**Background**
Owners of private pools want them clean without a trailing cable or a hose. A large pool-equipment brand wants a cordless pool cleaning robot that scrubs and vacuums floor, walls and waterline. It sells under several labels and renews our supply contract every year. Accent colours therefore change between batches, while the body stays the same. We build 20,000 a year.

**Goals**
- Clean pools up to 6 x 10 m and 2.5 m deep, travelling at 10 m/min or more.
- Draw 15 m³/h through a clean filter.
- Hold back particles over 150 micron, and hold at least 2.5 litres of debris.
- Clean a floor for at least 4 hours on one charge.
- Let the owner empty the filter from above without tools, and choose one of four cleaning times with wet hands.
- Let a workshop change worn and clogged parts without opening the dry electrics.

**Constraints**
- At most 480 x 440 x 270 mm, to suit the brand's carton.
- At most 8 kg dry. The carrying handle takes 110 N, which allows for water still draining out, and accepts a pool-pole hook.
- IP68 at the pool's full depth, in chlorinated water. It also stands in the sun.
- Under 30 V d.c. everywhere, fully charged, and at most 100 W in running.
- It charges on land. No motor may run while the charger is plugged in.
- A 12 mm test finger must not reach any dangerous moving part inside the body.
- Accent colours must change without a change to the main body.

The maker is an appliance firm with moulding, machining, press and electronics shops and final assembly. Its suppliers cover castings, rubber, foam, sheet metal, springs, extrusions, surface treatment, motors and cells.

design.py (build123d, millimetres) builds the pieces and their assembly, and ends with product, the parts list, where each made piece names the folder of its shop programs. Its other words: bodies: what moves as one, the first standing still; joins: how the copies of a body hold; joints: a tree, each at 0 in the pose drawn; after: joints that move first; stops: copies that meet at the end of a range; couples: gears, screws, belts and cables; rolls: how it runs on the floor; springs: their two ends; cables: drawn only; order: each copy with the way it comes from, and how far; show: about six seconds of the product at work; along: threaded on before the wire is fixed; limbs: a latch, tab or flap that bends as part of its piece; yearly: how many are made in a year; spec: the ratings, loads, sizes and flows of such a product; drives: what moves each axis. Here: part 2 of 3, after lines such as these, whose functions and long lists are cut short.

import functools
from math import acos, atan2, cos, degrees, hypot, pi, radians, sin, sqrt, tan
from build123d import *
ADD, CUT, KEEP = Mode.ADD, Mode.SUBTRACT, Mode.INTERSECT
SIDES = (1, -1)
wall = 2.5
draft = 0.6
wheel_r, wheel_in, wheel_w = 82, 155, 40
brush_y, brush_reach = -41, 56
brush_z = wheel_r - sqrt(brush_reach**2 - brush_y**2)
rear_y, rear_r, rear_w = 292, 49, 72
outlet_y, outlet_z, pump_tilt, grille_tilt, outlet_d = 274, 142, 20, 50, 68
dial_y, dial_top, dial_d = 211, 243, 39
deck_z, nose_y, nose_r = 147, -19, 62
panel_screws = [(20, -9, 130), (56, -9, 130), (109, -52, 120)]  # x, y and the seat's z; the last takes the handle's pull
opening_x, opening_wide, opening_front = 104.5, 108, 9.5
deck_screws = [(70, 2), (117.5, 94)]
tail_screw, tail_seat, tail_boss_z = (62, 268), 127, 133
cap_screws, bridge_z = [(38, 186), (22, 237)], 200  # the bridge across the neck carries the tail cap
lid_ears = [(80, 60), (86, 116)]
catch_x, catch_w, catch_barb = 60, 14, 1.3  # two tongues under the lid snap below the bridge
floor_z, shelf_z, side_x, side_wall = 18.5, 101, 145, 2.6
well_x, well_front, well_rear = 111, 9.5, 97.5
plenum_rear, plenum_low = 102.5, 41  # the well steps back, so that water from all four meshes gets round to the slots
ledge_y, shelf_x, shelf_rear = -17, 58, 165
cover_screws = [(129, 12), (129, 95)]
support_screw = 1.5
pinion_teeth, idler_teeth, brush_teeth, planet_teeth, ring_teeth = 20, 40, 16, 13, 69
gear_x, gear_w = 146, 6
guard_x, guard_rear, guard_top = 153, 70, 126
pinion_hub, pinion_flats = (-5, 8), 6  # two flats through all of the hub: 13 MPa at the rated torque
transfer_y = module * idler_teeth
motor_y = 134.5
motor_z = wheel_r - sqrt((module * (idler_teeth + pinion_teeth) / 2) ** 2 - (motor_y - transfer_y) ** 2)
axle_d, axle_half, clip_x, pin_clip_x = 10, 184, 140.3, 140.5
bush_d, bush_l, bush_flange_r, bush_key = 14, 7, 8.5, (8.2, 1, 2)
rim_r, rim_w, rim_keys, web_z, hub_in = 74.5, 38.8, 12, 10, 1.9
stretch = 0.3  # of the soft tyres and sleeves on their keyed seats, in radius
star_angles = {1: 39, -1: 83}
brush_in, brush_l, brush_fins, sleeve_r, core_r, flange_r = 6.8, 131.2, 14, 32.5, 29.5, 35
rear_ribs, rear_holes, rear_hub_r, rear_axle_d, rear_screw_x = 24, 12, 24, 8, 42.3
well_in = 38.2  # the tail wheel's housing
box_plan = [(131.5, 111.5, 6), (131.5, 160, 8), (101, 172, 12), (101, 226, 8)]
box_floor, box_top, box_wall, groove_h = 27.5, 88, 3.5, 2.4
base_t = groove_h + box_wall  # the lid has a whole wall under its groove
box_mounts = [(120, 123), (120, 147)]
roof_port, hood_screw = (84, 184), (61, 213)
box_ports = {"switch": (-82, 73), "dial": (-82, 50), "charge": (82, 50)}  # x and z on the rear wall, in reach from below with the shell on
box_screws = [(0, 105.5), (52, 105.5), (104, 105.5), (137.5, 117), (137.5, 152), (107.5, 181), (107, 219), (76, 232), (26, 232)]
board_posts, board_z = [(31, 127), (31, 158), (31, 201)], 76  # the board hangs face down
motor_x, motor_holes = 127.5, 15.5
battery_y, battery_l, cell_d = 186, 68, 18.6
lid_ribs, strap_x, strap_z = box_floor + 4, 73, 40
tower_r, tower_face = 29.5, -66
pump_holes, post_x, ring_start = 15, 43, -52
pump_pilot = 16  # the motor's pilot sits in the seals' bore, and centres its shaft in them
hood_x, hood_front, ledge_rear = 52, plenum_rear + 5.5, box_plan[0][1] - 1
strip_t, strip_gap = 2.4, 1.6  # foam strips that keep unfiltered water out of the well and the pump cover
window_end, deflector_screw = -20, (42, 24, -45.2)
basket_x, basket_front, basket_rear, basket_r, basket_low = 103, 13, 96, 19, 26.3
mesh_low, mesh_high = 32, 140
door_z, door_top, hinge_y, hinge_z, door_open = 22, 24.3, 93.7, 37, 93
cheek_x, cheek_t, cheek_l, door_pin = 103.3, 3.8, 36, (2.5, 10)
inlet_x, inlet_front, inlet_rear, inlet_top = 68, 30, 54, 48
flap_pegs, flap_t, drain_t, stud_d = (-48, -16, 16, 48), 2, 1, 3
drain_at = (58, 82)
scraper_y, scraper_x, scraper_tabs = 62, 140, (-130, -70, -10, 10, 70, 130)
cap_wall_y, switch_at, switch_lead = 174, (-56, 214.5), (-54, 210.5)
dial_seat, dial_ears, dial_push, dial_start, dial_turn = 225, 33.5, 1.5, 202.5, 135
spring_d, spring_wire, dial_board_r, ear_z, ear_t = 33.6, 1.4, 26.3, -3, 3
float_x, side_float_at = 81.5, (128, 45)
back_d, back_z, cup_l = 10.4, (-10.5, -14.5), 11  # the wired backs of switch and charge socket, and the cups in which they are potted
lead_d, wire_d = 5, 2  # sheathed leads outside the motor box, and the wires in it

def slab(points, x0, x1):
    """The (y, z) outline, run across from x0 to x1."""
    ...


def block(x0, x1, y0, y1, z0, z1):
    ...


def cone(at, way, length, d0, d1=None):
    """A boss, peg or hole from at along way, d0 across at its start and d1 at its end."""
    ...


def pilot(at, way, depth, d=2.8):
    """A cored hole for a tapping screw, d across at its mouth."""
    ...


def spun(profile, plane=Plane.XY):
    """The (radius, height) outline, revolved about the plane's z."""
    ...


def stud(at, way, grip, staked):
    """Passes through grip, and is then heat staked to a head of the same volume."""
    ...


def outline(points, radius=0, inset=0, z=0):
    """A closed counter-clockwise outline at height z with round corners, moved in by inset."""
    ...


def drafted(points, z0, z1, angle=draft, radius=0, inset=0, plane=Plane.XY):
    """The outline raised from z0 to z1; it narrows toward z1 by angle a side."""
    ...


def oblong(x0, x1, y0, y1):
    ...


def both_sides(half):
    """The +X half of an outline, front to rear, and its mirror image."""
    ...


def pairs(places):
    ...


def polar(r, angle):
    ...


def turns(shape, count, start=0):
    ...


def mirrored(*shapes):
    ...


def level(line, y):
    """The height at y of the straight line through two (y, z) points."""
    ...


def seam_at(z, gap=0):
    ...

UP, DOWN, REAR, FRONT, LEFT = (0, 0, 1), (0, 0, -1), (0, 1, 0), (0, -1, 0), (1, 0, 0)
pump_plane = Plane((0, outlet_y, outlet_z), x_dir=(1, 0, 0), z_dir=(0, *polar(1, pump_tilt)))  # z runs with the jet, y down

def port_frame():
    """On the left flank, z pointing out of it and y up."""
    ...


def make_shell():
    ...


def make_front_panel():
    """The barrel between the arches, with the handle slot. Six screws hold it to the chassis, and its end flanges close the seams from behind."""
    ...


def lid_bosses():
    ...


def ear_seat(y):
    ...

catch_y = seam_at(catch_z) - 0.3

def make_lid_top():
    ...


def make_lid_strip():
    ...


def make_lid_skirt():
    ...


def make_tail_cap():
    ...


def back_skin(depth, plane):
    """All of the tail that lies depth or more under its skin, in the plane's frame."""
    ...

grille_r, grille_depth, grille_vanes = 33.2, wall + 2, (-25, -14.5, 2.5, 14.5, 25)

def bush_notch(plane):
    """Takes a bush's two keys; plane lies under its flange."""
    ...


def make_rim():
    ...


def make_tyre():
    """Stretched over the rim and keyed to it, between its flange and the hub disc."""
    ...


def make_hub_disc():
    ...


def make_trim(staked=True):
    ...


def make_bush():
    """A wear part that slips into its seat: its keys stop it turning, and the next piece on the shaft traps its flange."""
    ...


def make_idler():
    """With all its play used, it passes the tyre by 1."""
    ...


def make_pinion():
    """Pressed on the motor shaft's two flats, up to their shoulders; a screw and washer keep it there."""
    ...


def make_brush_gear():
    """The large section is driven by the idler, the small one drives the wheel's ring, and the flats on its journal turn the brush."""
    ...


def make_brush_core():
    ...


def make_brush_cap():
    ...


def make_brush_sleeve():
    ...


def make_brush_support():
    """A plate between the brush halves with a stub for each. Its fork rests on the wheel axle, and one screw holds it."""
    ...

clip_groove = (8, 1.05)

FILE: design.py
def make_axle():
    """Runs through the chassis; a clip inside each side wall keeps it."""
    d, w = clip_groove
    with BuildPart() as axle:
        half = [(axle_d / 2, clip_x), (d / 2, clip_x), (d / 2, clip_x + w), (axle_d / 2, clip_x + w), (axle_d / 2, axle_half - 0.5), (axle_d / 2 - 0.5, axle_half), (0, axle_half)]
        add(spun([*((r, -z) for r, z in reversed(half)), *half]))
        for s in SIDES:  # M5
            add(spun([(0, s * axle_half), (2.5, s * axle_half), (2.5, s * (axle_half - 12)), (2.1, s * (axle_half - 12)), (2.1, s * (axle_half - 16)), (0, s * (axle_half - 17.26))]), mode=CUT)
    return axle.part


pin_head, pin_top = gear_x + gear_w + 0.1, (7, 1.2)


def make_idler_pin():
    d, w = clip_groove
    end, groove = well_x + 0.5 - pin_head, pin_clip_x - pin_head
    with BuildPart() as pin:
        add(spun([(0, end), (4.4, end), (5, end + 0.8), (5, groove), (d / 2, groove), (d / 2, groove + w), (5, groove + w), (5, 0), (pin_top[0], 0), pin_top, (0, pin_top[1])]))
    return pin.part


def rear_barrel(r, fall):
    half = rear_w / 2
    edges = [Edge.make_three_point_arc((r - fall, 0, -half), (r, 0, 0), (r - fall, 0, half)), *Wire.make_polygon([(r - fall, 0, half), (0, 0, half), (0, 0, -half), (r - fall, 0, -half)], close=False).edges()]
    return Solid.revolve(Face(Wire(edges)), 360, Axis.Z)


def rear_keys(grow=0):
    return turns(drafted(oblong(rear_hub_r - 2.5, rear_hub_r + 1.3 + grow, -1.8 - grow, 1.8 + grow), -rear_w / 2, rear_w / 2), 6, 15)


def rear_drum(grow=0):
    return cone((0, 0, -rear_w / 2), UP, rear_w, 2 * (rear_hub_r + grow), 2 * (rear_hub_r + grow) - 1.5)


bead_z = 3 - rear_w / 2


def rear_bead():
    """The tread is stretched over it, and can't walk off the hub's taper."""
    return spun([(rear_hub_r - 1, bead_z - 1), (rear_hub_r - 0.1, bead_z - 1), (rear_hub_r + 0.45, bead_z), (rear_hub_r - 0.1, bead_z + 2), (rear_hub_r - 1, bead_z + 2)])


def make_rear_hub():
    half = rear_w / 2
    with BuildPart() as hub:
        add([rear_drum(), rear_bead(), *rear_keys()])
        for s in SIDES:
            add(spun([(7.2, s * 1.3), (rear_hub_r - 3, s * 1.3), (rear_hub_r - 2.6, s * half), (6.8, s * half)]), mode=CUT)
            add(cone((0, 0, s * half), (0, 0, s), 1.6, 13.6, 13))
            add(cone((0, 0, 0), (0, 0, s), half + 2, rear_axle_d + 0.2, rear_axle_d + 0.9), mode=CUT)
    return hub.part


def make_rear_tread():
    """Ribs and holes are drafted both ways from the crown."""
    rib, hole = [(40, -2.3), (rear_r + 1, -1.4), (rear_r + 1, 1.4), (40, 2.3)], [(27.4, -3.6, 3), (38.6, -7.2, 4.2), (38.6, 7.2, 4.2), (27.4, 3.6, 3)]
    with BuildPart() as tread:
        add(rear_barrel(rear_r - 4.5, 3))
        add(turns(drafted(rib, 0, rear_w / 2, 1).fuse(drafted(rib, 0, -rear_w / 2, 1)) & rear_barrel(rear_r - 0.05, 5.5), rear_ribs))
        add([rear_drum(-stretch), rear_bead(), *rear_keys(0.05)], mode=CUT)
        for s in SIDES:
            add(turns(drafted(hole, 0, s * rear_w / 2, -1), rear_holes), mode=CUT)
    return tread.part


rear_axle_half = 46.3


def make_rear_axle():
    r = rear_axle_d / 2
    with BuildPart() as axle:
        add(spun([(0, -rear_axle_half), (r - 0.4, -rear_axle_half), (r, 0.4 - rear_axle_half), (r, rear_axle_half - 0.4), (r - 0.4, rear_axle_half), (0, rear_axle_half)]))
        add([cone((0, -5, s * rear_screw_x), (0, 1, 0), 10, 3.2) for s in SIDES], mode=CUT)
    return axle.part


# ---- Chassis and bottom cover

lean = tan(radians(draft))
shelf_top, well_top = shelf_z + 3, deck_z - wall - 0.2
# The side wall covers the gears, and follows the wheel's rim round the brush gear
side_outline = [(103, floor_z), (104, shelf_top), (-72.8, shelf_top), (-73, 56, 30), (-55, 23.5, 21), (-18, 8.5, 50), (18, 8.5, 50), (45, floor_z)]


def gear_guard():
    """A rim from the side wall to within 2 of the wheel: no finger gets at the gears from the front or from below."""
    room = [(120, floor_z), (120, 130), (side_outline[2][0], 130), *side_outline[3:]]
    rim = drafted(side_outline, side_x, guard_x, draft, plane=Plane.YZ) - drafted(room, side_x, guard_x, -draft, inset=2.2, plane=Plane.YZ)
    return rim & drafted(oblong(-100, guard_rear, 0, 130), side_x, guard_x, draft, plane=Plane.YZ)


def well_room():
    step = plenum_low + 2.6
    upper = drafted(oblong(-well_x, well_x, well_front, plenum_rear), step, deck_z, -draft, 5, (floor_z - step) * lean)
    return drafted(oblong(-well_x, well_x, well_front, well_rear), floor_z, step, -draft, 5).fuse(upper)


def intake_slots():
    return [drafted(oblong(x - 3.9, x + 3.9, box_top + 4, 137 - x**2 / 130), -plenum_rear - 5.5, 1.5 - plenum_rear, 1.5, 3, plane=Plane.XZ) for x in range(-44, 45, 11)]


def chassis_bores():
    """For the axle, the transfer idler's pin and the brush's bush, on the left. The pin slips through the side wall, and is 0.04 tight in the well's."""
    return [*(cone((130, y, wheel_r), (1, 0, 0), 18, axle_d + 0.15) for y in (0, transfer_y)), cone((well_x - 1, transfer_y, wheel_r), (1, 0, 0), 21, axle_d - 0.04),
            cone((140, brush_y, brush_z), (1, 0, 0), 10, bush_d), bush_notch(Plane.YZ.shift_origin((0, brush_y, brush_z)).offset(side_x + 4))]


def chassis_corings():
    """(from above, from below): what keeps the tall bosses thin."""
    return ([cone((x, y, shelf_top + 1), DOWN, 69, 6.8, 4.4) for x, y in pairs(cover_screws)],
            [*(cone((x, y, shelf_z - 1), UP, 24, 5.6, 5) for x, y in pairs(deck_screws)), *(cone((x, y, shelf_z - 1), UP, z - shelf_z - 2, 7.9, 7.3) for x, y, z in pairs(panel_screws))])


def make_chassis():
    grow = (shelf_top - floor_z) * lean
    foot, well = (oblong(-well_x - 3, well_x + 3, well_front - 2.8, y + 3) for y in (well_rear, plenum_rear))
    with BuildPart() as chassis:
        add([drafted(foot, floor_z, plenum_low, -draft, 8), drafted(well, plenum_low, shelf_top, -draft, 8, (floor_z - plenum_low) * lean), drafted(well, shelf_top, well_top, draft, 8, -grow)])
        # Side walls, the front wall out to them, and the shelf that ties them to the well
        side = drafted(side_outline, side_x - 4, side_x, 0, plane=Plane.YZ) - Solid.extrude(Face(Wire.make_polygon([(130, -80, 0), (side_x - side_wall + floor_z * lean, -80, 0), (side_x - side_wall - 100 * lean, -80, 100 + floor_z), (130, -80, 100 + floor_z)])), (0, 200, 0))
        front = slab([(well_front, floor_z), (well_front + 2.2, floor_z), (well_front + 2.2 + grow, shelf_top), (well_front - grow, shelf_top)], well_x - 3, side_x - 1)
        apron = slab([(ledge_y + 0.3, wheel_r + 3), (ledge_y + 2.2, wheel_r + 3), (ledge_y + 2.5, shelf_z), (ledge_y, shelf_z)], 4, side_x - 1)
        shelf = drafted([(0, ledge_y), (side_x, ledge_y), (side_x, 104), (136, shelf_rear, 8), (shelf_x, shelf_rear, 5), (shelf_x, 100), (0, 100)], shelf_z, shelf_top, 0)
        cheek = drafted(oblong(side_x - 3, side_x, -70, 20), shelf_top, guard_top) & slab([(-69, shelf_top), (20, shelf_top), (10, guard_top), (-55, guard_top)], 130, 150)
        add(mirrored(side, gear_guard(), cheek, front, apron, shelf))
        add(slab([(107, shelf_top), (170, shelf_top - 63 * lean), (170, shelf_top + 1), (107, shelf_top + 1)], -well_x, well_x), mode=CUT)
        # A web in line with each side of the well carries the handle's screw in front and the motor box behind
        x, (_, handle_y, handle_z) = well_x + grow + 0.2, panel_screws[-1]
        web = drafted([(x, handle_y), (x + 2.6, handle_y), (x + 2.6, 160), (x + 0.7, 160), (x, 104)], shelf_top, well_top, draft)
        web &= slab([(handle_y, shelf_top), (160, shelf_top), (160, shelf_top + 2), (100, 138), (12, 138), (handle_y + 7, handle_z - 1), (handle_y, handle_z - 1)], 100, 120)
        add(mirrored(web, drafted(oblong(102, 115.4, handle_y - 6.5, ledge_y + 4), shelf_z, shelf_top, 0, 3)))
        # This ledge closes the pump cover's floor between the well and the motor box
        add(block(-hood_x - 3, hood_x + 3, plenum_rear + 2, ledge_rear, box_top - 2.7, box_top - 0.2))
        add(mirrored(*(cone((side_x, y, z), (1, 0, 0), h, d, d - 0.3) for y, z, h, d in ((0, wheel_r, 0.9, 17), (transfer_y, wheel_r, 0.9, 17), (brush_y, brush_z, 4, 19.4)))))
        # Bulkhead behind the lid, with a sill that closes the well under the basket's flange
        rise = [(plenum_rear + 1, well_top - wall), (seam_at(well_top - wall, 3), well_top - wall), (seam_at(bridge_z - 2.6, 3), bridge_z - 2.6), (seam_at(bridge_z - 2.6, 0.5), bridge_z - 2.6), (seam_at(deck_z, 0.5), deck_z), (plenum_rear + 1, deck_z)]
        add(slab(rise, -120, 120) & drafted([(-well_x, 130), (well_x, 130), (well_x, 157), (92.5, bridge_z - 2), (-92.5, bridge_z - 2), (-well_x, 157)], -160, -90, 0, plane=Plane.XZ))
        add(mirrored(drafted(oblong(catch_x - catch_w / 2 - 1, catch_x + catch_w / 2 + 1, catch_y - 5, 160), 180, bridge_z, 0)), mode=CUT)  # room for the lid's catches
        # Bosses for the front panel, the shell and the bottom cover
        add([cone((x, y, shelf_top), UP, z - shelf_top, 11.8, 11.1) for x, y, z in pairs(panel_screws)])
        add([cone((x, y, shelf_top), UP, deck_z - 6 - shelf_top, 10.6, 8.8) for x, y in pairs(deck_screws)])
        add([cone((x, y, floor_z), UP, shelf_z - floor_z, 8, 11) for x, y in pairs(cover_screws)])
        add([cone((x, y, deck_z - 6), UP, 6, 13, 13.2) for x, y in pairs(deck_screws)], mode=CUT)
        add([well_room(), *intake_slots(), *mirrored(*chassis_bores()), *sum(chassis_corings(), [])], mode=CUT)
        add(drafted(oblong(-well_x - 3.5, well_x + 3.5, well_front - 3.5, well_rear + 3.5), floor_z - 1, floor_z + strip_gap, 0, 8), mode=CUT)  # room for the strip under the well's walls
        add([*(pilot((x, y, deck_z - 6), DOWN, 14) for x, y in pairs(deck_screws)), *(pilot((x, y, floor_z), UP, 14) for x, y in pairs(cover_screws)),
             *(cone((x, y, shelf_z - 1), UP, 5, 3.9) for x, y in [*pairs(box_mounts), (0, support_screw)]),
             *(cone((x, y, z - 4), UP, 5, 3.9) for x, y, z in pairs(panel_screws))], mode=CUT)
    return chassis.part


cover_plan = [(side_x - 2.8, well_front - 2.8, 3), (side_x - 2.8, 64, 3), (172, 68, 3), (167, 124, 80), (149, 191, 80), (125, 233, 20), (101, 251, 20), (76, 286, 8)]
cover_z = floor_z - wall


def wheel_housing(inset=0):
    """The hood over the tail wheel; the room in it is open below and behind."""
    r = rear_r + 4.6 - inset
    start, end = (rear_y - r, rear_r), Vector(0, rear_y, rear_r) + Vector(0, *polar(r, 54 - 8 * inset))
    arc = Edge.make_three_point_arc((0, *start), (0, rear_y, rear_r + r), end)
    rest = [(rear_y + 37, rear_r + 16), (rear_y + 25, rear_r - 13), (rear_y - 6, cover_z)] if not inset else [(rear_y + 60, rear_r), (rear_y + 60, 0), (start[0] - 0.6, 0)]
    tail = [(start[0] - 0.4, cover_z)] if not inset else []
    face = Face(Wire([arc, *Wire.make_polygon([end, *((0, *p) for p in (*rest, *tail, start))], close=False).edges()]))
    half = well_in + 3.3 - inset * 2.3 / 2.1
    return Solid.extrude(face.translate((-50, 0, 0)), (100, 0, 0)) & drafted(oblong(-half, half, 200, 400), 0, 110, 0.55)


def pillar_room(x, y):
    return cone((x, y, cover_z - 1), UP, tail_seat - cover_z + 1, 12.4, 8)


def axle_slots():
    return mirrored(drafted([(rear_y - 5, cover_z - 1), (rear_y + 5, cover_z - 1), (rear_y + 4.05, rear_r + 4, 4), (rear_y - 4.05, rear_r + 4, 4)], well_in - 1, rear_axle_half + 0.6, 0, plane=Plane.YZ))


def drain_pegs(s):
    return [(s * drain_at[0] + x, drain_at[1] - 10) for x in (-16, 0, 16)]


def make_bottom_cover(staked=True):
    with BuildPart() as cover:
        add(drafted(both_sides(cover_plan), cover_z, floor_z, 1))
        add(wheel_housing(0))
        add([cone((s * rear_screw_x, rear_y, rear_r + 3), UP, 12, 7.8, 7.4) for s in SIDES])
        for x, y in pairs([tail_screw]):
            add([cone((x, y, floor_z), UP, tail_seat + 3 - floor_z, 16.6, 12.2), cone((x, y, tail_seat), UP, tail_boss_z - tail_seat, 7.6, 7.4)])
        add(mirrored(drafted(oblong(well_in + 1.3, tail_screw[0] - 4, tail_screw[1] - 1.4, tail_screw[1] + 1.4), floor_z, 78)))  # leads the tail wheel's load into the pillars
        add([wheel_housing(2.1), *axle_slots(), *(pillar_room(x, y) for x, y in pairs([tail_screw]))], mode=CUT)
        # The inlet's collar bears on the basket's door and enters its duct; the scraper's slot, drains, and ribs that carry the motor box
        inlet = oblong(-inlet_x, inlet_x, inlet_front, inlet_rear)
        add([drafted(inlet, floor_z, door_z, 1, 4, -1.5), drafted(inlet, door_z, door_z + 4, 6, 4, 0.2)])
        add(drafted(inlet, cover_z, door_z + 4, draft, 4, 1.7), mode=CUT)
        add(drafted(oblong(-scraper_x - 2, scraper_x + 2, scraper_y - 3, scraper_y + 3), cover_z, cover_z - 5, 1, 1))
        add(drafted(oblong(-scraper_x, scraper_x, scraper_y - 1, scraper_y + 1), cover_z - 5, cover_z, draft), mode=CUT)
        add([block(x - 5.1, x + 5.1, scraper_y - 0.9, scraper_y + 0.9, cover_z - 1, floor_z) for x in scraper_tabs], mode=CUT)
        for s in SIDES:
            add([drafted(oblong(s * drain_at[0] + x - 5.5, s * drain_at[0] + x + 5.5, drain_at[1] - 4, drain_at[1] + 8), cover_z, floor_z, 1, 2) for x in (-14, 0, 14)], mode=CUT)
            add([stud((x, y, cover_z), DOWN, drain_t, staked) for x, y in drain_pegs(s)])
            add(drafted(oblong(s * 50 - 1, s * 50 + 1, 125, 220), floor_z, box_floor - base_t, 1))
        add([*(cone((x, y, cover_z - 1), UP, 5, 3.9) for x, y in pairs(cover_screws)), *(cone((x, y, tail_seat - 1), UP, 8, 3.9) for x, y in pairs([tail_screw])),
             *(cone((s * rear_screw_x, rear_y, rear_r), UP, 13, 2.3) for s in SIDES)], mode=CUT)
    return cover.part


def make_scraper():
    with BuildPart() as scraper:
        add(slab(both_sides([(0.6, 2), (0.98, cover_z - 5), (0.93, cover_z)]), -scraper_x + 0.1, scraper_x - 0.1))
        add([slab(both_sides([(0.88, cover_z), (0.88, floor_z), (1.6, floor_z), (1.6, floor_z + 0.5), (0.5, floor_z + 2.4)]), x - 5, x + 5) for x in scraper_tabs])  # barbed tabs
        add([block(x - 0.6, x + 0.6, -2, 2, 0, cover_z - 6) for x in range(20 - scraper_x, scraper_x, 20)], mode=CUT)
    return scraper.part


drain_flap, flap_hole = (46, 26), stud_d + 0.1


def make_drain_flap():
    with BuildPart() as flap:
        with BuildSketch():
            RectangleRounded(*drain_flap, 3)
            with Locations(*((x - drain_at[0], y - drain_at[1] + 2) for x, y in drain_pegs(1))):
                Circle(flap_hole / 2, mode=CUT)
        extrude(amount=drain_t)
    return flap.part


# The four floats leave the robot 6 N heavy in water; on a wall the jet carries 5.2 N of that, and the tyres the rest
float_w, float_outline = 54, [(108, 0), (214, 0), (214, 22), (166, 58), (128, 58), (108, 32)]
side_float = (24, 52, 76)


def make_float():
    with BuildPart() as foam:
        add(drafted(oblong(-float_w / 2, float_w / 2, float_outline[0][0], float_outline[1][0]), 0, 70, 2, 6))
        add(slab(float_outline, -40, 40), mode=KEEP)
    return foam.part


def make_side_float():
    x, y, z = side_float
    with BuildPart() as foam:
        add(drafted(oblong(-x / 2, x / 2, -y / 2, y / 2), 0, z, 1, 4))
        fillet(foam.edges().group_by(Axis.Z)[-1], 2)
    return foam.part


# ---- Motor box and pump

def tower(inset=0):
    """The pump motor's sloping housing on the box."""
    r, z = tower_r - inset, tower_face - inset
    rim = Wire([Edge.make_three_point_arc((r, 0, z), (0, -r, z), (-r, 0, z)), *Wire.make_polygon([(-r, 0, z), (-r - 1, 60, z), (r + 1, 60, z), (r, 0, z)], close=False).edges()])
    return pump_plane * Solid.extrude(Face(rim), (0, 0, -120)) & slab([(116.5 + inset, box_top - 2 - inset), (240, box_top - 2 - inset), (240, 160), (117.5 + inset, 160)], -40, 40)


def box_body(inset=0):
    return drafted(both_sides(box_plan), box_floor, box_top - inset, inset=inset).fuse(tower(inset))


def motor_screws():
    return [(motor_y + y, motor_z + z) for y, z in (polar(motor_holes, 45 + 90 * k) for k in range(4))]


seal_x, spot_x = motor_x + 12.5, motor_x + box_wall
port_seat = 1.2  # squeezes a 1.5 gasket by a fifth


def motor_bores():
    """On the left: the pocket for two lip seals, and the holes for the screws' steel spacers."""
    axis = Plane((0, motor_y, motor_z), z_dir=(1, 0, 0))
    return [spun([(0, motor_x - 1), (6.1, motor_x - 1), (6.1, seal_x - 10), (7.9, seal_x - 10), (8, seal_x - 0.5), (8.5, seal_x), (0, seal_x)], axis),
            *(spun([(0, motor_x - 1), (3.05, motor_x - 1), (3.05, spot_x), (4, spot_x), (4, spot_x + 1), (0, spot_x + 1)], Plane((0, y, z), z_dir=(1, 0, 0))) for y, z in motor_screws())]


def tower_window(past=0.5):
    return pump_plane * cone((0, 0, tower_face - box_wall - past), UP, box_wall + 2 * past, 37 - past * 0.81, 39.83 + past * 0.81)


def rear_port(name):
    """Square to the leaning rear wall, z pointing out of it and x up."""
    x, z = box_ports[name]
    return Plane((x, box_plan[-1][1] - (z - box_floor) * lean, z), x_dir=(0, -lean, 1), z_dir=(0, 1, lean))


def roof_ports():
    return [Plane((x, y, box_top)) for x, y in pairs([roof_port])]


def port_bore(plane):
    return spun([(0, -box_wall - 0.1), (6.1, -box_wall - 0.1), (6.15, -port_seat), (8.4, -port_seat), (8.47, 1), (0, 1)], plane)


def make_motor_box():
    plan, inside = both_sides(box_plan), box_top - box_wall
    with BuildPart() as box:
        add(box_body())
        add(drafted(plan, box_floor, box_floor + 3.2, 1, inset=-10.5))
        add(Solid.make_loft([outline(plan, 0, -10.4, box_floor + 3.2), outline(plan, 0, 1, box_floor + 3.6)], ruled=True))
        add([cone((x, y, box_floor + 3), UP, 10, 7.6, 7.2) for x, y in pairs(box_screws)])
        add([cone((x, y, box_top), UP, shelf_z - box_top, 8.2, 7.8) for x, y in pairs(box_mounts)])
        add(mirrored(cone((spot_x - 1, motor_y, motor_z), (1, 0, 0), seal_x - spot_x + 1, 22, 21.6)))
        add(box_body(box_wall), mode=CUT)
        # Motor seats, posts for the board, and blind bosses for the pump cover
        add(mirrored(drafted(oblong(motor_x, motor_x + 2, motor_y - 15, motor_y + 15), motor_z - 15, motor_z + 19, 0)))
        add([cone((x, y, board_z + 1.6), UP, inside - board_z - 1.6, 6, 6.3) for x, y in pairs(board_posts)])
        add([cone((x, y, inside), DOWN, 7.5, 7, 6.7) for x, y in pairs([hood_screw])])
        add([*mirrored(*motor_bores()), tower_window(), *(port_bore(plane) for plane in (*roof_ports(), *map(rear_port, box_ports)))], mode=CUT)
        add([*(pilot((x, y, box_floor), UP, 11) for x, y in pairs(box_screws)), *(pilot((x, y, shelf_z), DOWN, 12) for x, y in pairs(box_mounts)),
             *(pilot((x, y, board_z + 1.6), UP, 7.3, 2.3) for x, y in pairs(board_posts)), *(pilot((x, y, box_top), DOWN, 8.5, 2.3) for x, y in pairs([hood_screw]))], mode=CUT)
    return box.part


cord_d, pack_x = 3, 3.5 * cell_d


def make_box_lid():
    """A spigot centres it in the box. Its ribs carry the battery, and the water's pressure: 3 m deep, it bows in by 1 at 15 MPa."""
    plan, low = both_sides(box_plan), box_floor - groove_h
    cradle = oblong(-pack_x - 0.3, pack_x + 0.3, battery_y - battery_l / 2 - 0.3, battery_y + battery_l / 2 + 0.3)
    with BuildPart() as lid:
        add(drafted(plan, low, low - box_wall, 1, inset=-10.5))
        add([drafted(plan, low, box_floor, 1, inset=-4.3), *(cone((x, y, low), UP, groove_h, 8.6, 8.4) for x, y in pairs(box_screws))])
        add([drafted(plan, box_floor, lid_ribs - 0.5, 1, inset=box_wall + 0.3), drafted(plan, lid_ribs - 0.5, lid_ribs, 45, inset=box_wall + 0.36)])
        pocket = drafted(plan, low, lid_ribs, -1, inset=box_wall + 2.3)
        add(pocket.cut(*(drafted(oblong(k * cell_d - 1.3, k * cell_d + 1.3, 100, 240), low, lid_ribs, 1) for k in range(-4, 5))), mode=CUT)
        add(drafted(plan, box_floor, low, 2, inset=-1.95) - drafted(plan, box_floor, low, -2, inset=1.95), mode=CUT)
        add(drafted(cradle, low, lid_ribs + 6, draft, 3, -1.9) - drafted(cradle, low, lid_ribs + 6, -draft, 1))
        add([cone((x, y, low), UP, strap_z - low, 7.6, 7.2) for x, y in pairs([(strap_x, battery_y)])])
        add([*(cone((x, y, low - 5), UP, 10, 3.9) for x, y in pairs(box_screws)), *(pilot((x, y, strap_z), DOWN, 12) for x, y in pairs([(strap_x, battery_y)]))], mode=CUT)
    return lid.part


pack_low = lid_ribs + 1
pack_top = pack_low + 2 * cell_d - 0.02


def strap_room(grow=0):
    return drafted(oblong(-pack_x - 0.9 - grow, pack_x + 0.9 + grow, -20, 20), strap_z, pack_top + grow, 1)

def make_battery_strap():
    """Holds the pack down on its pad, so that it goes into the box with the lid and touches nothing else. Ribs stiffen its corners, clear of the board."""
    top = pack_top + wall
    rib = [(board_size[0] / 2 + 3, top), (board_size[0] / 2 + 3, top - 1), (pack_x, top - 1), (pack_x + 2, strap_z + 1), (strap_x - 1, strap_z + 1), (strap_x - 2, top + 4), (pack_x - 8, top + 4)]
    with BuildPart() as strap:
        add(strap_room(wall))
        add(drafted(oblong(-strap_x - 5, strap_x + 5, -20, 20), strap_z, strap_z + wall, 1))
        add(mirrored(*(drafted(rib, -12, 12, 0, plane=Plane.XZ) & drafted(oblong(0, 100, s * 7.6, s * 10), strap_z, top + 4) for s in SIDES)))
        add(drafted(oblong(-100, 100, -10, 10), strap_z, top + 4), mode=KEEP)
        add([strap_room(), *(cone((s * strap_x, 0, strap_z), UP, 3, 3.9) for s in SIDES)], mode=CUT)
    return strap.part


def make_gasket():
    path = outline(both_sides(box_plan))
    with BuildPart() as gasket:
        with BuildSketch(Plane(path.position_at(0), z_dir=path.tangent_at(0))):
            Circle(cord_d / 2)
        sweep(path=path)
    return gasket.part


battery_pad = (124, 58)


def make_battery_pad():
    with BuildPart() as pad:
        with BuildSketch():
            RectangleRounded(*battery_pad, 4)
        extrude(amount=1.5)
    return pad.part


board_size = (74, 84)
board_y = (board_posts[0][1] + board_posts[-1][1]) / 2


def make_main_board():
    with BuildPart() as board:
        with BuildSketch():
            RectangleRounded(*board_size, 2)
            with Locations(*((x, y - board_y) for x, y in pairs(board_posts))):
                Circle(1.6, mode=CUT)
        extrude(amount=1.6)
    return board.part


def pump_screws():
    return [polar(pump_holes, 45 + 90 * k) for k in range(4)]


def make_seal_flange(cast=False):
    """Holds the pump motor's two lip seals and carries the guide ring. The motor is screwed against its bosses and rings, metal on metal,
    and sheds its 15 W through it into the pumped water, some 10 K above the pool. Built from the tower's face."""
    low, top, bore = -box_wall, ring_start - tower_face, [(7.7, 9), (7.1, -box_wall)] if cast else [(8.4, 9), (pump_pilot / 2, 8.6), (pump_pilot / 2, -box_wall)]
    with BuildPart() as flange:
        with BuildSketch(Plane.XZ):
            add(Face(outline([(10.5, low), (10.7, 0, 0.6), (16, 0, 0.6), (16.2, low), (18.4, low), (19.82, 0), (21.65, 0), (21.8, 1.5, 0.6), (24.3, 1.5, 0.6), (24.45, 0), (27.5, 0),
                              (27.4, 3.2), (10.7, 3.2, 0.6), (10.5, 9), *bore])))
        revolve(axis=Axis.Z)
        add(block(-4, 4, 25, 27.5, 0, 2.4))  # a land for the gate
        add([cone((x, y, 0), DOWN, box_wall, 6.7, 6.4) for x, y in pump_screws()])
        add(drafted(oblong(-post_x - 5, post_x + 5, -5, 5), 0, 3.2, 2, 4.9) - cone((0, 0, -1), UP, 5, 52))
        add([cone((s * post_x, 0, 3.2), UP, top - 3.2, 7.2, 6.6) for s in SIDES])
        add([cone((x, y, 3.2), DOWN, 3.2 + box_wall, 3.4, 4.1) for x, y in pump_screws()], mode=CUT)
        if cast:
            add([cone((s * post_x, 0, top), DOWN, 2, 2.5, 2.2) for s in SIDES], mode=CUT)
        else:  # M3
            add([spun([(0, 0), (1.5, 0), (1.5, -9), (1.25, -9), (1.25, -top), (0, -top)], Plane((s * post_x, 0, top))) for s in SIDES], mode=CUT)
    return flange.part


# A pitch of 44: at 2700 rpm it moves 15 m3/h against 8 kPa, and takes 0.21 N m with its seals
blades, blade_sweep, blade_rise, blade_t = 4, 66, 8, 2.2
impeller_z = -55


def blade(low, high, tip=outlet_d / 2 - 0.8, root=10.8):
    """One blade between low and high, measured from its middle surface."""
    rings = []
    for k in range(5):
        angle, z = blade_sweep * k / 4, 6 + blade_rise * k / 4
        rings.append(Wire.make_polygon([(*polar(r, angle), z + h if h > -20 else h) for r, h in ((root, low), (tip, low), (tip, high), (root, high))]))
    return Solid.make_loft(rings)


def make_impeller():
    top = 7.3 + blade_rise
    with BuildPart() as impeller:
        add(spun([(0, 0), (6.6, 0), (6.8, top - 3), (9.7, top - 3), (9.9, 4.7), (12, 4.7), (11.85, top), (0, top)]))
        add(turns(blade(-21, 0, 14, 11) - cone((0, 0, 4), UP, top, 23.2, 23.6), blades), mode=CUT)  # under each blade the hub's draft turns round
        add(turns(blade(-blade_t / 2, blade_t / 2), blades))
        bore = spun([(0, 0), (4.15, 0), (4.02, top - 5.8), (4.02, top - 3), (0, top - 3)])
        add([bore & drafted(oblong(-6, 3.18, -6, 6), 0, top), cone((0, 0, 0), UP, 20, 3.2)], mode=CUT)  # the shaft, its flat and the screw
    return impeller.part


def hood_section(top, low, inset=0):
    return [(-hood_x + inset, -top + inset, 24 - inset), (hood_x - inset, -top + inset, 24 - inset), (hood_x + 1.5 - inset, low, 0), (-hood_x - 1.5 + inset, low, 0)]


vanes_z, ring_low, plate_top = -34, 41, ring_start + wall


def duct():
    return cone((0, 0, plate_top), UP, 90, outlet_d + 6.8, outlet_d + 4.5)


def duct_bore():
    r = outlet_d / 2
    return spun([(0, ring_start), (r + 1.8, ring_start), (r + 0.16, ring_start + 2.4), (r, vanes_z), (r + 1.05, 50), (0, 50)])


def deflector_pilots():
    return [pilot(at, (0, -1, 0), 9, 2.3) for at in pairs([deflector_screw])]


def make_guide_ring():
    """The duct from the pump cover to the grille, open below the impeller. Its lip closes on the motor box. Built in the pump's frame."""
    x, y, z = deflector_screw
    with BuildPart() as ring:
        add(duct())
        add(back_skin(grille_depth + 0.6, pump_plane), mode=KEEP)
        add(block(-40, 40, 0, 40, plate_top, window_end), mode=CUT)
        add(drafted(hood_section(43, ring_low), ring_start, plate_top, 1))
        add(drafted(oblong(-hood_x - 1, hood_x + 1, ring_low - 2.1, ring_low), ring_start, ring_start - 13.5, draft))
        add(mirrored(drafted(oblong(x - 3.6, x + 3.6, y - 11, y + 1), plate_top, z + 3.6) & block(0, 60, 0, y, plate_top, 0)))
        add([duct_bore(), *deflector_pilots(), *(cone((s * post_x, 0, ring_start), UP, 4, 3.4) for s in SIDES)], mode=CUT)
    return ring.part


def deflector_holes():
    return [cone(at, (0, 1, 0), 3, 3.2) for at in pairs([deflector_screw])]


def make_deflector():
    """Closes the guide ring from below, with five vanes that take the swirl out of the jet. With it off, the impeller comes out downward."""
    r, low, (x, y, z) = outlet_d / 2, plate_top + 0.2, deflector_screw
    with BuildPart() as deflector:
        add(duct() & drafted(oblong(-40, 40, 0.15, 40), low, window_end - 0.2))
        add(mirrored(drafted(oblong(25, x + 4.5, y, y + wall), low, z + 4.1)))
        add([duct_bore(), *deflector_holes()], mode=CUT)
        add(spun([(9.7, vanes_z), (12, vanes_z), (11.6, vanes_z + 7), (7, vanes_z + 12), (0, vanes_z + 12), (0, vanes_z + 10), (6, vanes_z + 10), (9.5, vanes_z + 6)]))
        for angle in range(18, 360, 72):
            add(drafted(oblong(11, r + 1 if angle < 180 else r - 0.5, -1.1, 1.1), vanes_z, vanes_z + 7, 2).rotate(Axis.Z, angle))
    return deflector.part


def hood_body(inset=0):
    y = hood_front - inset
    front = Plane((0, y, 97), x_dir=(1, 0, 0), z_dir=(0, 1, 0)) * outline(hood_section(43 - 0.4 * inset / wall, 60, inset))
    return Solid.make_loft([front, pump_plane * outline(hood_section(43, 60, inset), z=ring_start - 0.2 + inset)], ruled=True)


def hood_floor():
    """All that lies under the pump cover: its sides stand on the motor box, and reach down behind it to the guide ring's lip."""
    rear = box_plan[-1][1] - 0.4
    return block(-80, 80, 90, rear, 0, box_top).fuse(pump_plane * block(-80, 80, ring_low - 2.25, 90, -80, -30))


def make_pump_cover():
    """Leads the filtered water from the well's slots to the guide ring."""
    x, y = hood_screw
    with BuildPart() as hood:
        add(hood_body())
        add(mirrored(drafted(oblong(hood_x - 2, x + 5, y - 6, y + 6), box_top, box_top + wall, 1, 3)))
        add([hood_body(wall), hood_floor(), *mirrored(cone((x, y, box_top), UP, 4, 3.2))], mode=CUT)
    return hood.part


def make_pump_cover_strip():
    """Foam on the pump cover's front edge; it closes on the well's rear wall."""
    front = Plane((0, hood_front, 97), x_dir=(1, 0, 0), z_dir=(0, 1, 0))
    with BuildPart() as strip:
        add(drafted(hood_section(43, 60), -strip_t, 0, 0, plane=front))
        add(drafted(hood_section(42.6, 60, wall), -strip_t - 1, 1, 0, plane=front), mode=CUT)
        add(block(-80, 80, 90, 120, box_top, 150), mode=KEEP)
    return strip.part


def make_ledge_strip():
    """Foam between the chassis' ledge and the motor box."""
    with BuildPart() as strip:
        add(block(-hood_x - 3, hood_x + 3, ledge_rear, ledge_rear + strip_t, box_top - 2.7, box_top - 0.2))
    return strip.part


def make_well_strip():
    """Foam on the bottom cover; the well's walls squeeze it by a third."""
    foot = oblong(-well_x - 3, well_x + 3, well_front - 2.8, well_rear + 3)
    with BuildPart() as strip:
        add(drafted(foot, 0, strip_t, 0, 8, 0.3))
        add(drafted(foot, -1, strip_t + 1, 0, 8, 2.6), mode=CUT)
    return strip.part


# ---- Filter basket

basket_plan = oblong(-basket_x, basket_x, basket_front, basket_rear)
basket_y = (basket_front + basket_rear) / 2
basket_wall, mesh_t = 1.9, 0.5
mesh_long, mesh_short = 2 * (basket_x - basket_r) - 1, basket_rear - basket_front - 2 * basket_r - 1
latch_z, flange_rear = 50, plenum_rear + 2.7


def basket_room():
    return drafted(basket_plan, basket_low, deck_z, 0.55, basket_r, basket_wall)


def basket_windows():
    """(front, rear, left): panes between the frame's bars."""
    def panes(width, count, plane, z0, z1, skip=()):
        step, high = (width - 4) / count, (mesh_high - mesh_low - 4) / 3
        return [drafted(oblong(2 - width / 2 + i * step + 2, (i + 1) * step - width / 2, mesh_low + 4 + k * high, mesh_low + (k + 1) * high), z0, z1, 2, 2.5, plane=plane) for i in range(count) for k in range(3) if (i, k) not in skip]
    side = Plane((0, basket_y, 0), x_dir=(0, 1, 0), z_dir=(1, 0, 0))
    latch = drafted(oblong(-7, 7, latch_z, latch_z + 8), -basket_front + 0.5, -basket_front - 3.5, 2, 1, plane=Plane.XZ)
    return ([*panes(mesh_long, 5, Plane.XZ, -basket_front + 0.5, -basket_front - 4, [(2, 0)]), latch], panes(mesh_long, 5, Plane.XZ, -basket_rear - 0.5, -basket_rear + 4), panes(mesh_short, 2, side, basket_x + 0.5, basket_x - 4))


def pillar_rooms():
    return [cone((x, y, deck_z - 1), UP, z - 2.5 - deck_z + 1, 9.6, 7.8) for x, y, z in lid_bosses()]


def at_hinge(points, angle=0):
    """(y, z) of points that are given from the hinge, with the door open by angle."""
    c, s = polar(1, angle)
    return [(hinge_y + y * c - z * s, hinge_z + y * s + z * c) for y, z in points]


horn_edge = [(-3.2, 22), (-3.3, 13)]
hinge_root = 90


def hinge_bore():
    return cone((cheek_x + 1, hinge_y, hinge_z), (-1, 0, 0), 8, door_pin[0] - 0.02)


def mesh_at(x, y, facing):
    """Sunk flush into the basket's leaning inner face."""
    z = (mesh_low + mesh_high) / 2
    return Pos(x, y, z) * Rot(0, 0, facing) * Pos(0, basket_wall + (z - basket_low) * tan(radians(0.55)) - mesh_t, 0) * Rot(-90.55, 0, 0)


long_meshes, short_meshes = [mesh_at(0, basket_front, 0), mesh_at(0, basket_rear, 180)], [mesh_at(s * basket_x, basket_y, 90 * s) for s in SIDES]


def meshes():
    return [*(at * make_long_mesh() for at in long_meshes), *(at * make_short_mesh() for at in short_meshes)]


def make_basket():
    """Its frame is moulded over the four cloths."""
    front, rear, left = basket_windows()
    with BuildPart() as basket:
        add([drafted(basket_plan, basket_low + 0.5, deck_z, 0, basket_r), drafted(basket_plan, basket_low + 0.5, basket_low, 45, basket_r)])
        # The flange laps the deck's opening all round, and parts the hood's dirty water from the well
        add(drafted(both_sides([(108, opening_front - 2.5, basket_r + 9), (108, 42), (111, 47), (111, flange_rear, 4)]), deck_z, deck_z + wall, 1))
        # Wedges centre it in the deck's opening within 0.3, so that the lid's catches engage
        wedge = lambda root, tip: [(root, 137), (tip, 143.5), (tip, deck_z), (root, deck_z)]
        add(mirrored(slab(wedge(basket_front + 1, opening_front + 0.3), 69, 71), slab(wedge(basket_rear - 1, plenum_rear + 1), 69, 71),
                     drafted(wedge(basket_x - 1, opening_x - 0.3), -41, -39, 0, plane=Plane.XZ)))
        # The hinge's bosses, and the stops that the door's horns meet
        stop = at_hinge([horn_edge[0], (-7.3, 24), (-7.3, 15), (-3.28, 15)], door_open)
        add(mirrored(cone((hinge_root, hinge_y, hinge_z), (1, 0, 0), cheek_x - 0.1 - hinge_root, 6.4, 6.1), slab(stop, basket_x - 1, cheek_x + cheek_t - 0.5)))
        add([cone((x, y, deck_z + wall), UP, z - deck_z - wall, 13.6, 11.8) for x, y, z in lid_bosses()])
        add([basket_room(), *pillar_rooms(), *(cone((x, y, z - 4), UP, 5, 3.9) for x, y, z in lid_bosses())], mode=CUT)
        add([drafted(oblong(x0, x1, y0, y1), deck_z - 1, deck_z + 4, 1, 6) for x0, x1, y0, y1 in ((-30, 30, 22, 89), (64, 94, 32, 86), (-94, -64, 32, 86))], mode=CUT)  # open to the hood
        add([*front, *rear, *mirrored(*left)], mode=CUT)
        add(meshes(), mode=CUT)
        add(mirrored(hinge_bore()), mode=CUT)
    return basket.part


def mesh_panel(width):
    with BuildPart() as panel:
        with BuildSketch():
            RectangleRounded(width, mesh_high - mesh_low, 2)
        extrude(amount=mesh_t)
    return panel.part


def make_long_mesh():
    return mesh_panel(mesh_long)


def make_short_mesh():
    return mesh_panel(mesh_short)


flap_y = inlet_rear + 6


door_seal_w, door_seal_t = 4, 3


def make_door_gasket():
    """Soft closed-cell foam on the door; the basket's rim squeezes it by a third."""
    width, depth = 2 * basket_x, basket_rear - basket_front
    with BuildPart() as gasket:
        with BuildSketch():
            RectangleRounded(width, depth, basket_r)
            RectangleRounded(width - 2 * door_seal_w, depth - 2 * door_seal_w, basket_r - door_seal_w, mode=CUT)
        extrude(amount=door_seal_t)
    return gasket.part


def barb_window():
    return block(-6, 6, basket_front - 0.9, basket_front + 1.5, door_z - 1, latch_z + 0.1)


def door_rooms():
    return [drafted(oblong(-inlet_x, inlet_x, inlet_front, inlet_rear), door_z - 0.5, inlet_top + 0.5, 1, 4),
            drafted(oblong(-inlet_x, inlet_x, inlet_rear + 1.6, inlet_rear + 9), door_z - 0.5, inlet_top - 2, 1, 2)]


def pin_socket(length=cheek_t + 1):
    return cone((cheek_x - 0.5, hinge_y, hinge_z), (1, 0, 0), length, door_pin[0] + 0.2)


def flap_hook(x):
    """The inlet flap is buttoned over its two barbs."""
    half = [(1, 0), (1, flap_t), (2.25, flap_t), (2.25, flap_t + 0.6), (0.8, flap_t + 2.4)]
    return Pos(x, flap_y, inlet_top) * drafted([*half, *((-u, z) for u, z in reversed(half))], -1, 1, 0, plane=Plane.XZ)


def flap_windows():
    return [block(x + u - 0.8, x + u + 0.8, flap_y - 1.2, flap_y + 1.2, inlet_top - 3, inlet_top + flap_t) for x in flap_pegs for u in (-1.8, 1.8)]


def make_basket_door():
    """The basket's floor, with the inlet duct and a sprung tongue that latches in the front wall. It hangs by two cheeks, whose horns stop it open."""
    y, rear, low = basket_front - 0.4, hinge_y + 3.2, door_z - hinge_z
    plan = both_sides([(basket_x, basket_front, basket_r), (basket_x, hinge_y - cheek_l - 8), (cheek_x + cheek_t, hinge_y - cheek_l), (cheek_x + cheek_t, rear)])
    cheek = at_hinge([(3.2, low), (2.8, 22), *horn_edge, (-9.5, 6.5), (-10.5, -4), (-12.3, -9.6), (-cheek_l, low + 2.3), (-cheek_l, low)])
    with BuildPart() as door:
        add(drafted(plan, door_z, door_top, draft))
        add((drafted(plan, door_z, door_z - 2.6, 1) - drafted(plan, door_z, door_z - 2.6, -1, inset=3)) & block(-120, 120, inlet_front, 120, 0, door_z))
        add(mirrored(slab(cheek, 100, 110) & drafted(oblong(cheek_x, cheek_x + cheek_t, 40, 110), door_z, 62)))
        add(drafted(oblong(-inlet_x - 2, inlet_x + 2, inlet_front - 2, inlet_rear + 11), door_top, inlet_top, 1, 6))
        add([flap_hook(x) for x in flap_pegs])
        # A kerb inside the gasket stiffens the front corners and holds the sand back
        kerb = drafted(basket_plan, door_top, basket_low + 3, 3, basket_r, door_seal_w + 0.2) - drafted(basket_plan, door_top, basket_low + 3, -1, basket_r, door_seal_w + 2)
        add(kerb & block(-120, 120, 0, basket_rear - basket_r - 1, 0, 50))
        # The tongue ends over a pane, where a finger gets behind it; in the well it has no room to open
        add(block(-15, 15, y - 2.6, y + 3, door_z, door_top))
        add(Solid.make_loft([outline(oblong(-w, w, a, b), z=z) for z, w, a, b in ((door_top, 15, y - 2.6, y), (latch_z + 23, 14, y - 2, y - 0.45))], ruled=True))
        add(slab([(y - 0.6, latch_z + 0.1), (y + 1.7, latch_z + 0.1), (y + 1.7, latch_z + 0.7), (y - 0.6, latch_z + 6)], -5.5, 5.5))
        add([*door_rooms(), *flap_windows(), block(-6, 6, y, y + 1.9, door_z - 1, door_top + 1)], mode=CUT)
        add(mirrored(pin_socket()), mode=CUT)
    return door.part


inlet_flap = (2 * inlet_x + 10, inlet_front - 5, inlet_rear + 11)  # laps its seat by 5.5; a full basket draws its edge in by 1.5


def make_inlet_flap():
    width, front, rear = inlet_flap
    with BuildPart() as flap:
        with BuildSketch():
            with Locations((0, (front + rear) / 2)):
                RectangleRounded(width, rear - front, 4)
            with Locations(*((x, flap_y) for x in flap_pegs)):
                Circle(flap_hole / 2, mode=CUT)
        extrude(amount=flap_t)
    return flap.part


# ---- Bought parts

def pan_screw(d, length, head_d, head_h, point):
    with BuildPart() as screw:
        add(spun([(0, -length), (0.1 * d if point > 1 else 0.38 * d, -length), (d / 2, point - length), (d / 2, 0), (head_d / 2, 0), (head_d / 2, 0.5 * head_h), (0.32 * head_d, head_h), (0, head_h)]))
        add(turns(block(-0.27 * head_d, 0.27 * head_d, -0.4, 0.4, 0.45 * head_h, head_h), 4)[:2], mode=CUT)
    return screw.part


def make_tapping(d, length):
    return pan_screw(d, length, *{2.9: (5.5, 2.4), 3.5: (6.6, 2.9)}[d], 0.8 * d)


def make_machine_screw(d, length):
    return pan_screw(d, length, *{3: (5.6, 2.4), 5: (9.5, 3.7)}[d], 0.12 * d)


def make_ring(bore, outside, high):
    with BuildPart() as ring:
        with BuildSketch():
            Circle(outside / 2)
            if bore:
                Circle(bore / 2, mode=CUT)
        extrude(amount=high)
    return ring.part


def make_nut(d, flats, high):
    with BuildPart() as nut:
        with BuildSketch():
            RegularPolygon(flats / 2, 6, major_radius=False)
            Circle(d / 2, mode=CUT)
        extrude(amount=high)
    return nut.part


def make_clip():
    with BuildPart() as clip:
        with BuildSketch():
            Circle(8)
            Circle(4, mode=CUT)
            Polygon((0, -3.3), (9, -3.9), (9, 3.9), (0, 3.3), align=None, mode=CUT)
        extrude(amount=1)
    return clip.part


def make_o_ring(bore, cord):
    with BuildPart() as ring:
        Torus((bore + cord) / 2, cord / 2)
    return ring.part


def make_lip_seal():
    with BuildPart() as seal:
        add(spun([(4.6, 0), (8, 0), (8, 5), (6.9, 5), (6.9, 1.2), (5.6, 1.2), (5.6, 4.4), (4.5, 4.4), (4, 3.6), (4, 3.2), (4.6, 1.8)]))
    return seal.part


def make_box_socket():
    with BuildPart() as socket:
        add(spun([(0, -10.5), (6, -10.5), (6, 0), (9, 0), (9, 2.5), (6, 2.5), (6, 12), (4, 12), (4, 4), (0, 4)]))
    return socket.part


plug_z, plug_l = 26, 32


def make_lead_plug():
    """Its lead leaves at a right angle, along X."""
    with BuildPart() as plug:
        add(spun([(6, 4), (7.25, 4), (7.25, 18), (6.5, 18), (6.5, plug_z + 6.5), (0, plug_z + 6.5), (0, 4.5), (3.9, 4.5), (3.9, 12), (6, 12)]))
        add(spun([(0, 0), (6, 0), (6, plug_l - 8), (3.8, plug_l - 6), (3.8, plug_l), (0, plug_l)], Plane((0, 0, plug_z), z_dir=(1, 0, 0))))
    return plug.part


def make_relief_valve():
    with BuildPart() as valve:
        add(spun([(2.5, -10.5), (6, -10.5), (6, 0), (9, 0), (9, 3), (7, 3), (7, 9), (0, 9), (0, 2), (2.5, 2)]))
        add(turns(cone((5, 0, 6), (1, 0, 0), 3, 2.5), 4), mode=CUT)
    return valve.part


def make_water_sensor():
    with BuildPart() as sensor:
        add(spun([(0, -10.5), (6, -10.5), (6, 0), (9, 0), (9, 5), (0, 5)]))
        add([cone((4 * s, 0, 5), UP, 6, 2.5) for s in SIDES])
    return sensor.part


gearmotor_shaft = gear_x + pinion_hub[1] - 0.1 - motor_x


def make_gearmotor():
    with BuildPart() as motor:
        add(spun([(4.05, 2), (6, 2), (6, 0), (17.7, 0), (18.5, -0.8), (18.5, -27), (16.5, -27), (16.5, -77), (15, -77), (15, -87), (0, -87), (0, -12), (4.05, -12)]))
        add([cone((*polar(motor_holes, 45 + 90 * k), 0), DOWN, 7, 3) for k in range(4)], mode=CUT)
    return motor.part


def motor_shaft(length, flat, count):
    with BuildPart() as shaft:
        add(spun([(0, -11.9), (4, -11.9), (4, length - 0.5), (3.5, length), (1.5, length), (1.5, length - 8), (0, length - 8)]))
        add(turns(block(pinion_flats / 2, 5, -5, 5, length - flat, length), count), mode=CUT)
    return shaft.part


def make_gearmotor_shaft():
    return motor_shaft(gearmotor_shaft, pinion_hub[1] - pinion_hub[0] - 0.1, 2)


pump_face = tower_face - box_wall
pump_shaft = impeller_z + 4.3 + blade_rise - pump_face


def make_pump_motor():
    r = pump_pilot / 2 - 0.01
    with BuildPart() as motor:
        add(spun([(4.05, 2), (r - 0.5, 2), (r, 1.5), (r, 0), (24.5, 0), (25, -0.5), (25, -39), (22.5, -40), (22, -55), (0, -55), (0, -12), (4.05, -12)]))
        add([cone((x, y, 0), DOWN, 7, 3) for x, y in pump_screws()], mode=CUT)
    return motor.part


def make_pump_shaft():
    return motor_shaft(pump_shaft, 4.3 + blade_rise, 1)


def make_battery():
    """Fourteen 18650 cells in two rows, shrink-wrapped with their protection board."""
    with BuildPart() as pack:
        with BuildSketch(Plane.XZ):
            with Locations((0, cell_d)):
                with GridLocations(cell_d, cell_d, 7, 2):
                    Circle(cell_d / 2 - 0.02)
                Rectangle(7 * cell_d - 7, 2 * cell_d - 7)
        extrude(amount=battery_l / 2, both=True)
    return pack.part


def make_power_switch():
    with BuildPart() as switch:
        add(spun([(0, back_z[1]), (back_d / 2, back_z[1]), (back_d / 2, back_z[0]), (6, back_z[0]), (6, 0), (11, 0), (11, 2), (3.05, 2), (3.05, -8), (0, -8)]))
    return switch.part


def make_power_knob():
    with BuildPart() as knob:
        add(spun([(0, -7.9), (3, -7.9), (3, 2.1), (9.5, 2.1), (9.5, 4.5), (0, 4.5)]))
        add(drafted(oblong(-2, 2, -9.3, 9.3), 4.5, 9, 3, 1.5))
    return knob.part


def make_charge_socket():
    with BuildPart() as socket:
        add(spun([(0, back_z[1]), (back_d / 2, back_z[1]), (back_d / 2, back_z[0]), (7, back_z[0]), (7, -2.4), (8.1, -2.4), (9.62, -0.25), (5, -0.25), (5, -9), (0, -9)]))
        add([cone((0, 2.4 * s, -9), UP, 3.5, 1.6) for s in SIDES])
    return socket.part


def make_dial_spring():
    return make_ring(spring_d - 2 * spring_wire, spring_d, dial_top - dial_seat - 2)


def cup_bore():
    return cone((0, 0, back_z[0]), DOWN, cup_l, back_d + 0.3, back_d + 0.1)


def make_potting_cup():
    """Slid along the lead onto a soldered back, and filled with resin over the joints and the sheath's end."""
    with BuildPart() as cup:
        add(cone((0, 0, back_z[0]), DOWN, cup_l, back_d + 2.9, back_d + 2.65))
        add(cup_bore(), mode=CUT)
    return cup.part


def make_lead_potting():
    with BuildPart() as resin:
        add(cup_bore() & block(-9, 9, -9, 9, back_z[1], -30))
        add(cone((0, 0, 0), DOWN, 30, lead_d), mode=CUT)
    return resin.part


def make_potting():
    with BuildPart() as resin:
        add(spun([(lead_d / 2, -14.5), (26.68, -14.5), (26.57, -9), (lead_d / 2, -9)]))
    return resin.part


# ---- Places

def side(s, x, y, z, angle=0):
    """On an axis across the robot, own Z pointing outward; angle turns own X from the rear toward the top."""
    return Location(Plane((s * x, y, z), x_dir=(0, *polar(1, angle)), z_dir=(s, 0, 0)))


def geared(angle, teeth, next_teeth, toward):
    """The angle of a gear that meshes with one at angle; toward is the way to its centre."""
    return toward + 180 + 180 / next_teeth + (toward - angle) * teeth / next_teeth


def train(s):
    """Where wheel, brush, idler on the axle, transfer idler and pinion stand."""
    to_brush, to_motor = degrees(atan2(brush_z - wheel_r, brush_y)), degrees(atan2(motor_z - wheel_r, motor_y - transfer_y))
    brush = to_brush + (star_angles[s] - to_brush) * ring_teeth / planet_teeth
    sun = geared(brush, brush_teeth, idler_teeth, to_brush + 180)
    transfer = geared(sun, idler_teeth, idler_teeth, 0)
    return (side(s, wheel_in, 0, wheel_r, star_angles[s]), side(s, gear_x, brush_y, brush_z, brush), side(s, gear_x, 0, wheel_r, sun),
            side(s, gear_x, transfer_y, wheel_r, transfer), side(s, gear_x, motor_y, motor_z, geared(transfer, idler_teeth, pinion_teeth, to_motor)))


def up(z, x=0, y=0):
    return Pos(x, y, z)


def down(z, x=0, y=0):
    return Pos(x, y, z) * Rot(180, 0, 0)


def under_bridge(y):
    z = bridge_z - 0.8 * wall
    return level(((seam_at(z, -wall), z), (350, z - 0.9 * wall)), y) - 0.03


wheels, brushes, suns, transfers, pinions = zip(*(train(s) for s in SIDES))
rollers = [b * up(brush_in - gear_x) for b in brushes]
motors = [side(s, motor_x, motor_y, motor_z) for s in SIDES]
pump = pump_plane.location
dial_home = Pos(0, dial_y, dial_seat)
switch_home = Location(Plane((switch_at[0], cap_wall_y, switch_at[1]), x_dir=(1, 0, 0), z_dir=(0, -1, 0)))
sockets, (sensor_home, valve_home) = [rear_port(name).location for name in box_ports], (plane.location for plane in roof_ports())
plug_turns = {"switch": 0, "dial": 40, "charge": 0}  # each plug's elbow is set toward its lead
plugs = [at * Rot(0, 0, plug_turns[name]) for name, at in zip(box_ports, sockets)]

if __name__ == "__main__":
    port = port_frame().location
    rim, tyre, hub_disc, trim, bush = make_rim(), make_tyre(), make_hub_disc(), make_trim(), make_bush()
    idler, pinion, brush_gear, idler_pin = make_idler(), make_pinion(), make_brush_gear(), make_idler_pin()
    core, core_cap, sleeve = make_brush_core(), make_brush_cap(), make_brush_sleeve()
    gearmotor, gearmotor_output, lip_seal = make_gearmotor(), make_gearmotor_shaft(), make_lip_seal()
    foam, drain, long_mesh, short_mesh = make_float(), make_drain_flap(), make_long_mesh(), make_short_mesh()
    screw, small_screw, m3, bonded = make_tapping(3.5, 13), make_tapping(2.9, 9.5), make_machine_screw(3, 10), make_ring(3.6, 7.5, 1)
    clip, panel_nut = make_clip(), make_nut(12, 18, 6)
    hub_top = axle_half - wheel_in
    assembly = Compound(children=[
        make_chassis(),  # Chassis-1
        make_shell(),  # Shell-1
        make_front_panel(),  # Front panel-1
        make_tail_cap(),  # Tail cap-1
        make_bottom_cover(),  # Bottom cover-1
        up(floor_z) * make_well_strip(),  # Well strip-1
        make_lid_top(),  # Lid top-1
        make_lid_strip(),  # Lid strip-1
        make_lid_skirt(),  # Lid skirt-1
        make_basket(),  # Basket-1
        make_basket_door(),  # Basket door-1
        up(inlet_top) * make_inlet_flap(),  # Inlet flap-1
        up(door_top, 0, basket_y) * make_door_gasket(),  # Door gasket-1
        *[at * long_mesh for at in long_meshes],  # Long mesh
        *[at * short_mesh for at in short_meshes],  # Short mesh
        *[side(s, cheek_x + cheek_t - door_pin[1], hinge_y, hinge_z) * make_ring(0, *door_pin) for s in SIDES],  # Door pin
        *[down(z - wall, x, y) * screw for x, y, z in lid_bosses()],  # Lid screw
        *[down(ear_seat(y) - 2, x, y) * small_screw for x, y in pairs(lid_ears)],  # Skirt screw
        up(0, 0, scraper_y) * make_scraper(),  # Scraper-1
        *[up(cover_z - drain_t, s * drain_at[0], drain_at[1] - 2) * drain for s in SIDES],  # Drain flap
        *[up(shelf_top, s * float_x) * foam for s in SIDES],  # Float
        *[down(shelf_z, x, y) * make_side_float() for x, y in pairs([side_float_at])],  # Side float
        *[up(deck_z - 3.2, x, y) * screw for x, y in pairs(deck_screws)],  # Deck screw
        *[down(z - 3, x, y) * screw for x, y, z in pairs(panel_screws)],  # Panel screw
        *[down(cover_z, x, y) * screw for x, y in pairs(cover_screws)],  # Cover screw
        *[down(tail_seat, x, y) * screw for x, y in pairs([tail_screw])],  # Tail screw
        *[down(under_bridge(y), x, y) * screw for x, y in pairs(cap_screws)],  # Cap screw
        # Front axle, wheels, gears and brushes
        side(1, 0, 0, wheel_r) * make_axle(),  # Axle-1
        *[side(s, clip_x + 0.02, 0, wheel_r, 90) * clip for s in SIDES],  # Axle clip
        *[side(s, pin_head, transfer_y, wheel_r) * idler_pin for s in SIDES],  # Idler pin
        *[side(s, pin_clip_x + 0.02, transfer_y, wheel_r, 90) * clip for s in SIDES],  # Pin clip
        *[w * rim for w in wheels],  # Rim
        *[w * tyre for w in wheels],  # Tyre
        *[w * hub_disc for w in wheels],  # Hub disc
        *[w * up(rim_w + wall) * trim for w in wheels],  # Trim
        *[w * down(-hub_in) * bush for w in wheels],  # Inner bush
        *[w * up(hub_top - 1.3) * bush for w in wheels],  # Outer bush
        *[w * up(hub_top) * make_ring(5.3, 15, 1.2) for w in wheels],  # Wheel washer
        *[w * up(hub_top + 1.2) * make_machine_screw(5, 10) for w in wheels],  # Wheel screw
        *[p * idler for p in suns],  # Axle idler
        *[p * idler for p in transfers],  # Transfer idler
        *[p * pinion for p in pinions],  # Pinion
        *[p * up(pinion_hub[1]) * make_ring(3.2, 9, 0.8) for p in pinions],  # Pinion washer
        *[p * up(pinion_hub[1] + 0.8) * make_machine_screw(3, 8) for p in pinions],  # Pinion screw
        *[p * brush_gear for p in brushes],  # Brush gear
        *[p * up(7.2) * make_tapping(3.5, 32) for p in brushes],  # Brush screw
        *[side(s, side_x + 4, brush_y, brush_z) * bush for s in SIDES],  # Side bush
        *[p * core for p in rollers],  # Brush core
        *[p * sleeve for p in rollers],  # Brush sleeve
        *[p * core_cap for p in rollers],  # Brush cap
        *[p * down(-2.8) * bush for p in rollers],  # Brush bush
        make_brush_support(),  # Brush support-1
        up(shelf_top, 0, support_screw) * screw,  # Support screw-1
        # Tail wheel
        side(1, 0, rear_y, rear_r, -90) * make_rear_hub(),  # Tail hub-1
        side(1, 0, rear_y, rear_r, -90) * make_rear_tread(),  # Tail tread-1
        side(1, 0, rear_y, rear_r) * make_rear_axle(),  # Tail axle-1
        *[down(rear_r - rear_axle_d / 2, s * rear_screw_x, rear_y) * make_tapping(2.9, 16) for s in SIDES],  # Tail axle screw
        # Motor box
        make_motor_box(),  # Motor box-1
        make_box_lid(),  # Box lid-1
        up(box_floor - groove_h / 2) * make_gasket(),  # Gasket-1
        *[down(box_floor - base_t, x, y) * make_tapping(3.5, 16) for x, y in pairs(box_screws)],  # Box screw
        *[up(shelf_top, x, y) * screw for x, y in pairs(box_mounts)],  # Mount screw
        *[m * gearmotor for m in motors],  # Gearmotor
        *[p * up(motor_x - gear_x) * gearmotor_output for p in pinions],  # Gearmotor shaft
        *[side(s, x, motor_y, motor_z) * lip_seal for x in (seal_x - 10, seal_x - 5) for s in SIDES],  # Drive seal
        *[side(s, motor_x, y, z) * make_ring(3.2, 6, box_wall) for s in SIDES for y, z in motor_screws()],  # Motor spacer
        *[side(s, spot_x, y, z) * bonded for s in SIDES for y, z in motor_screws()],  # Motor washer
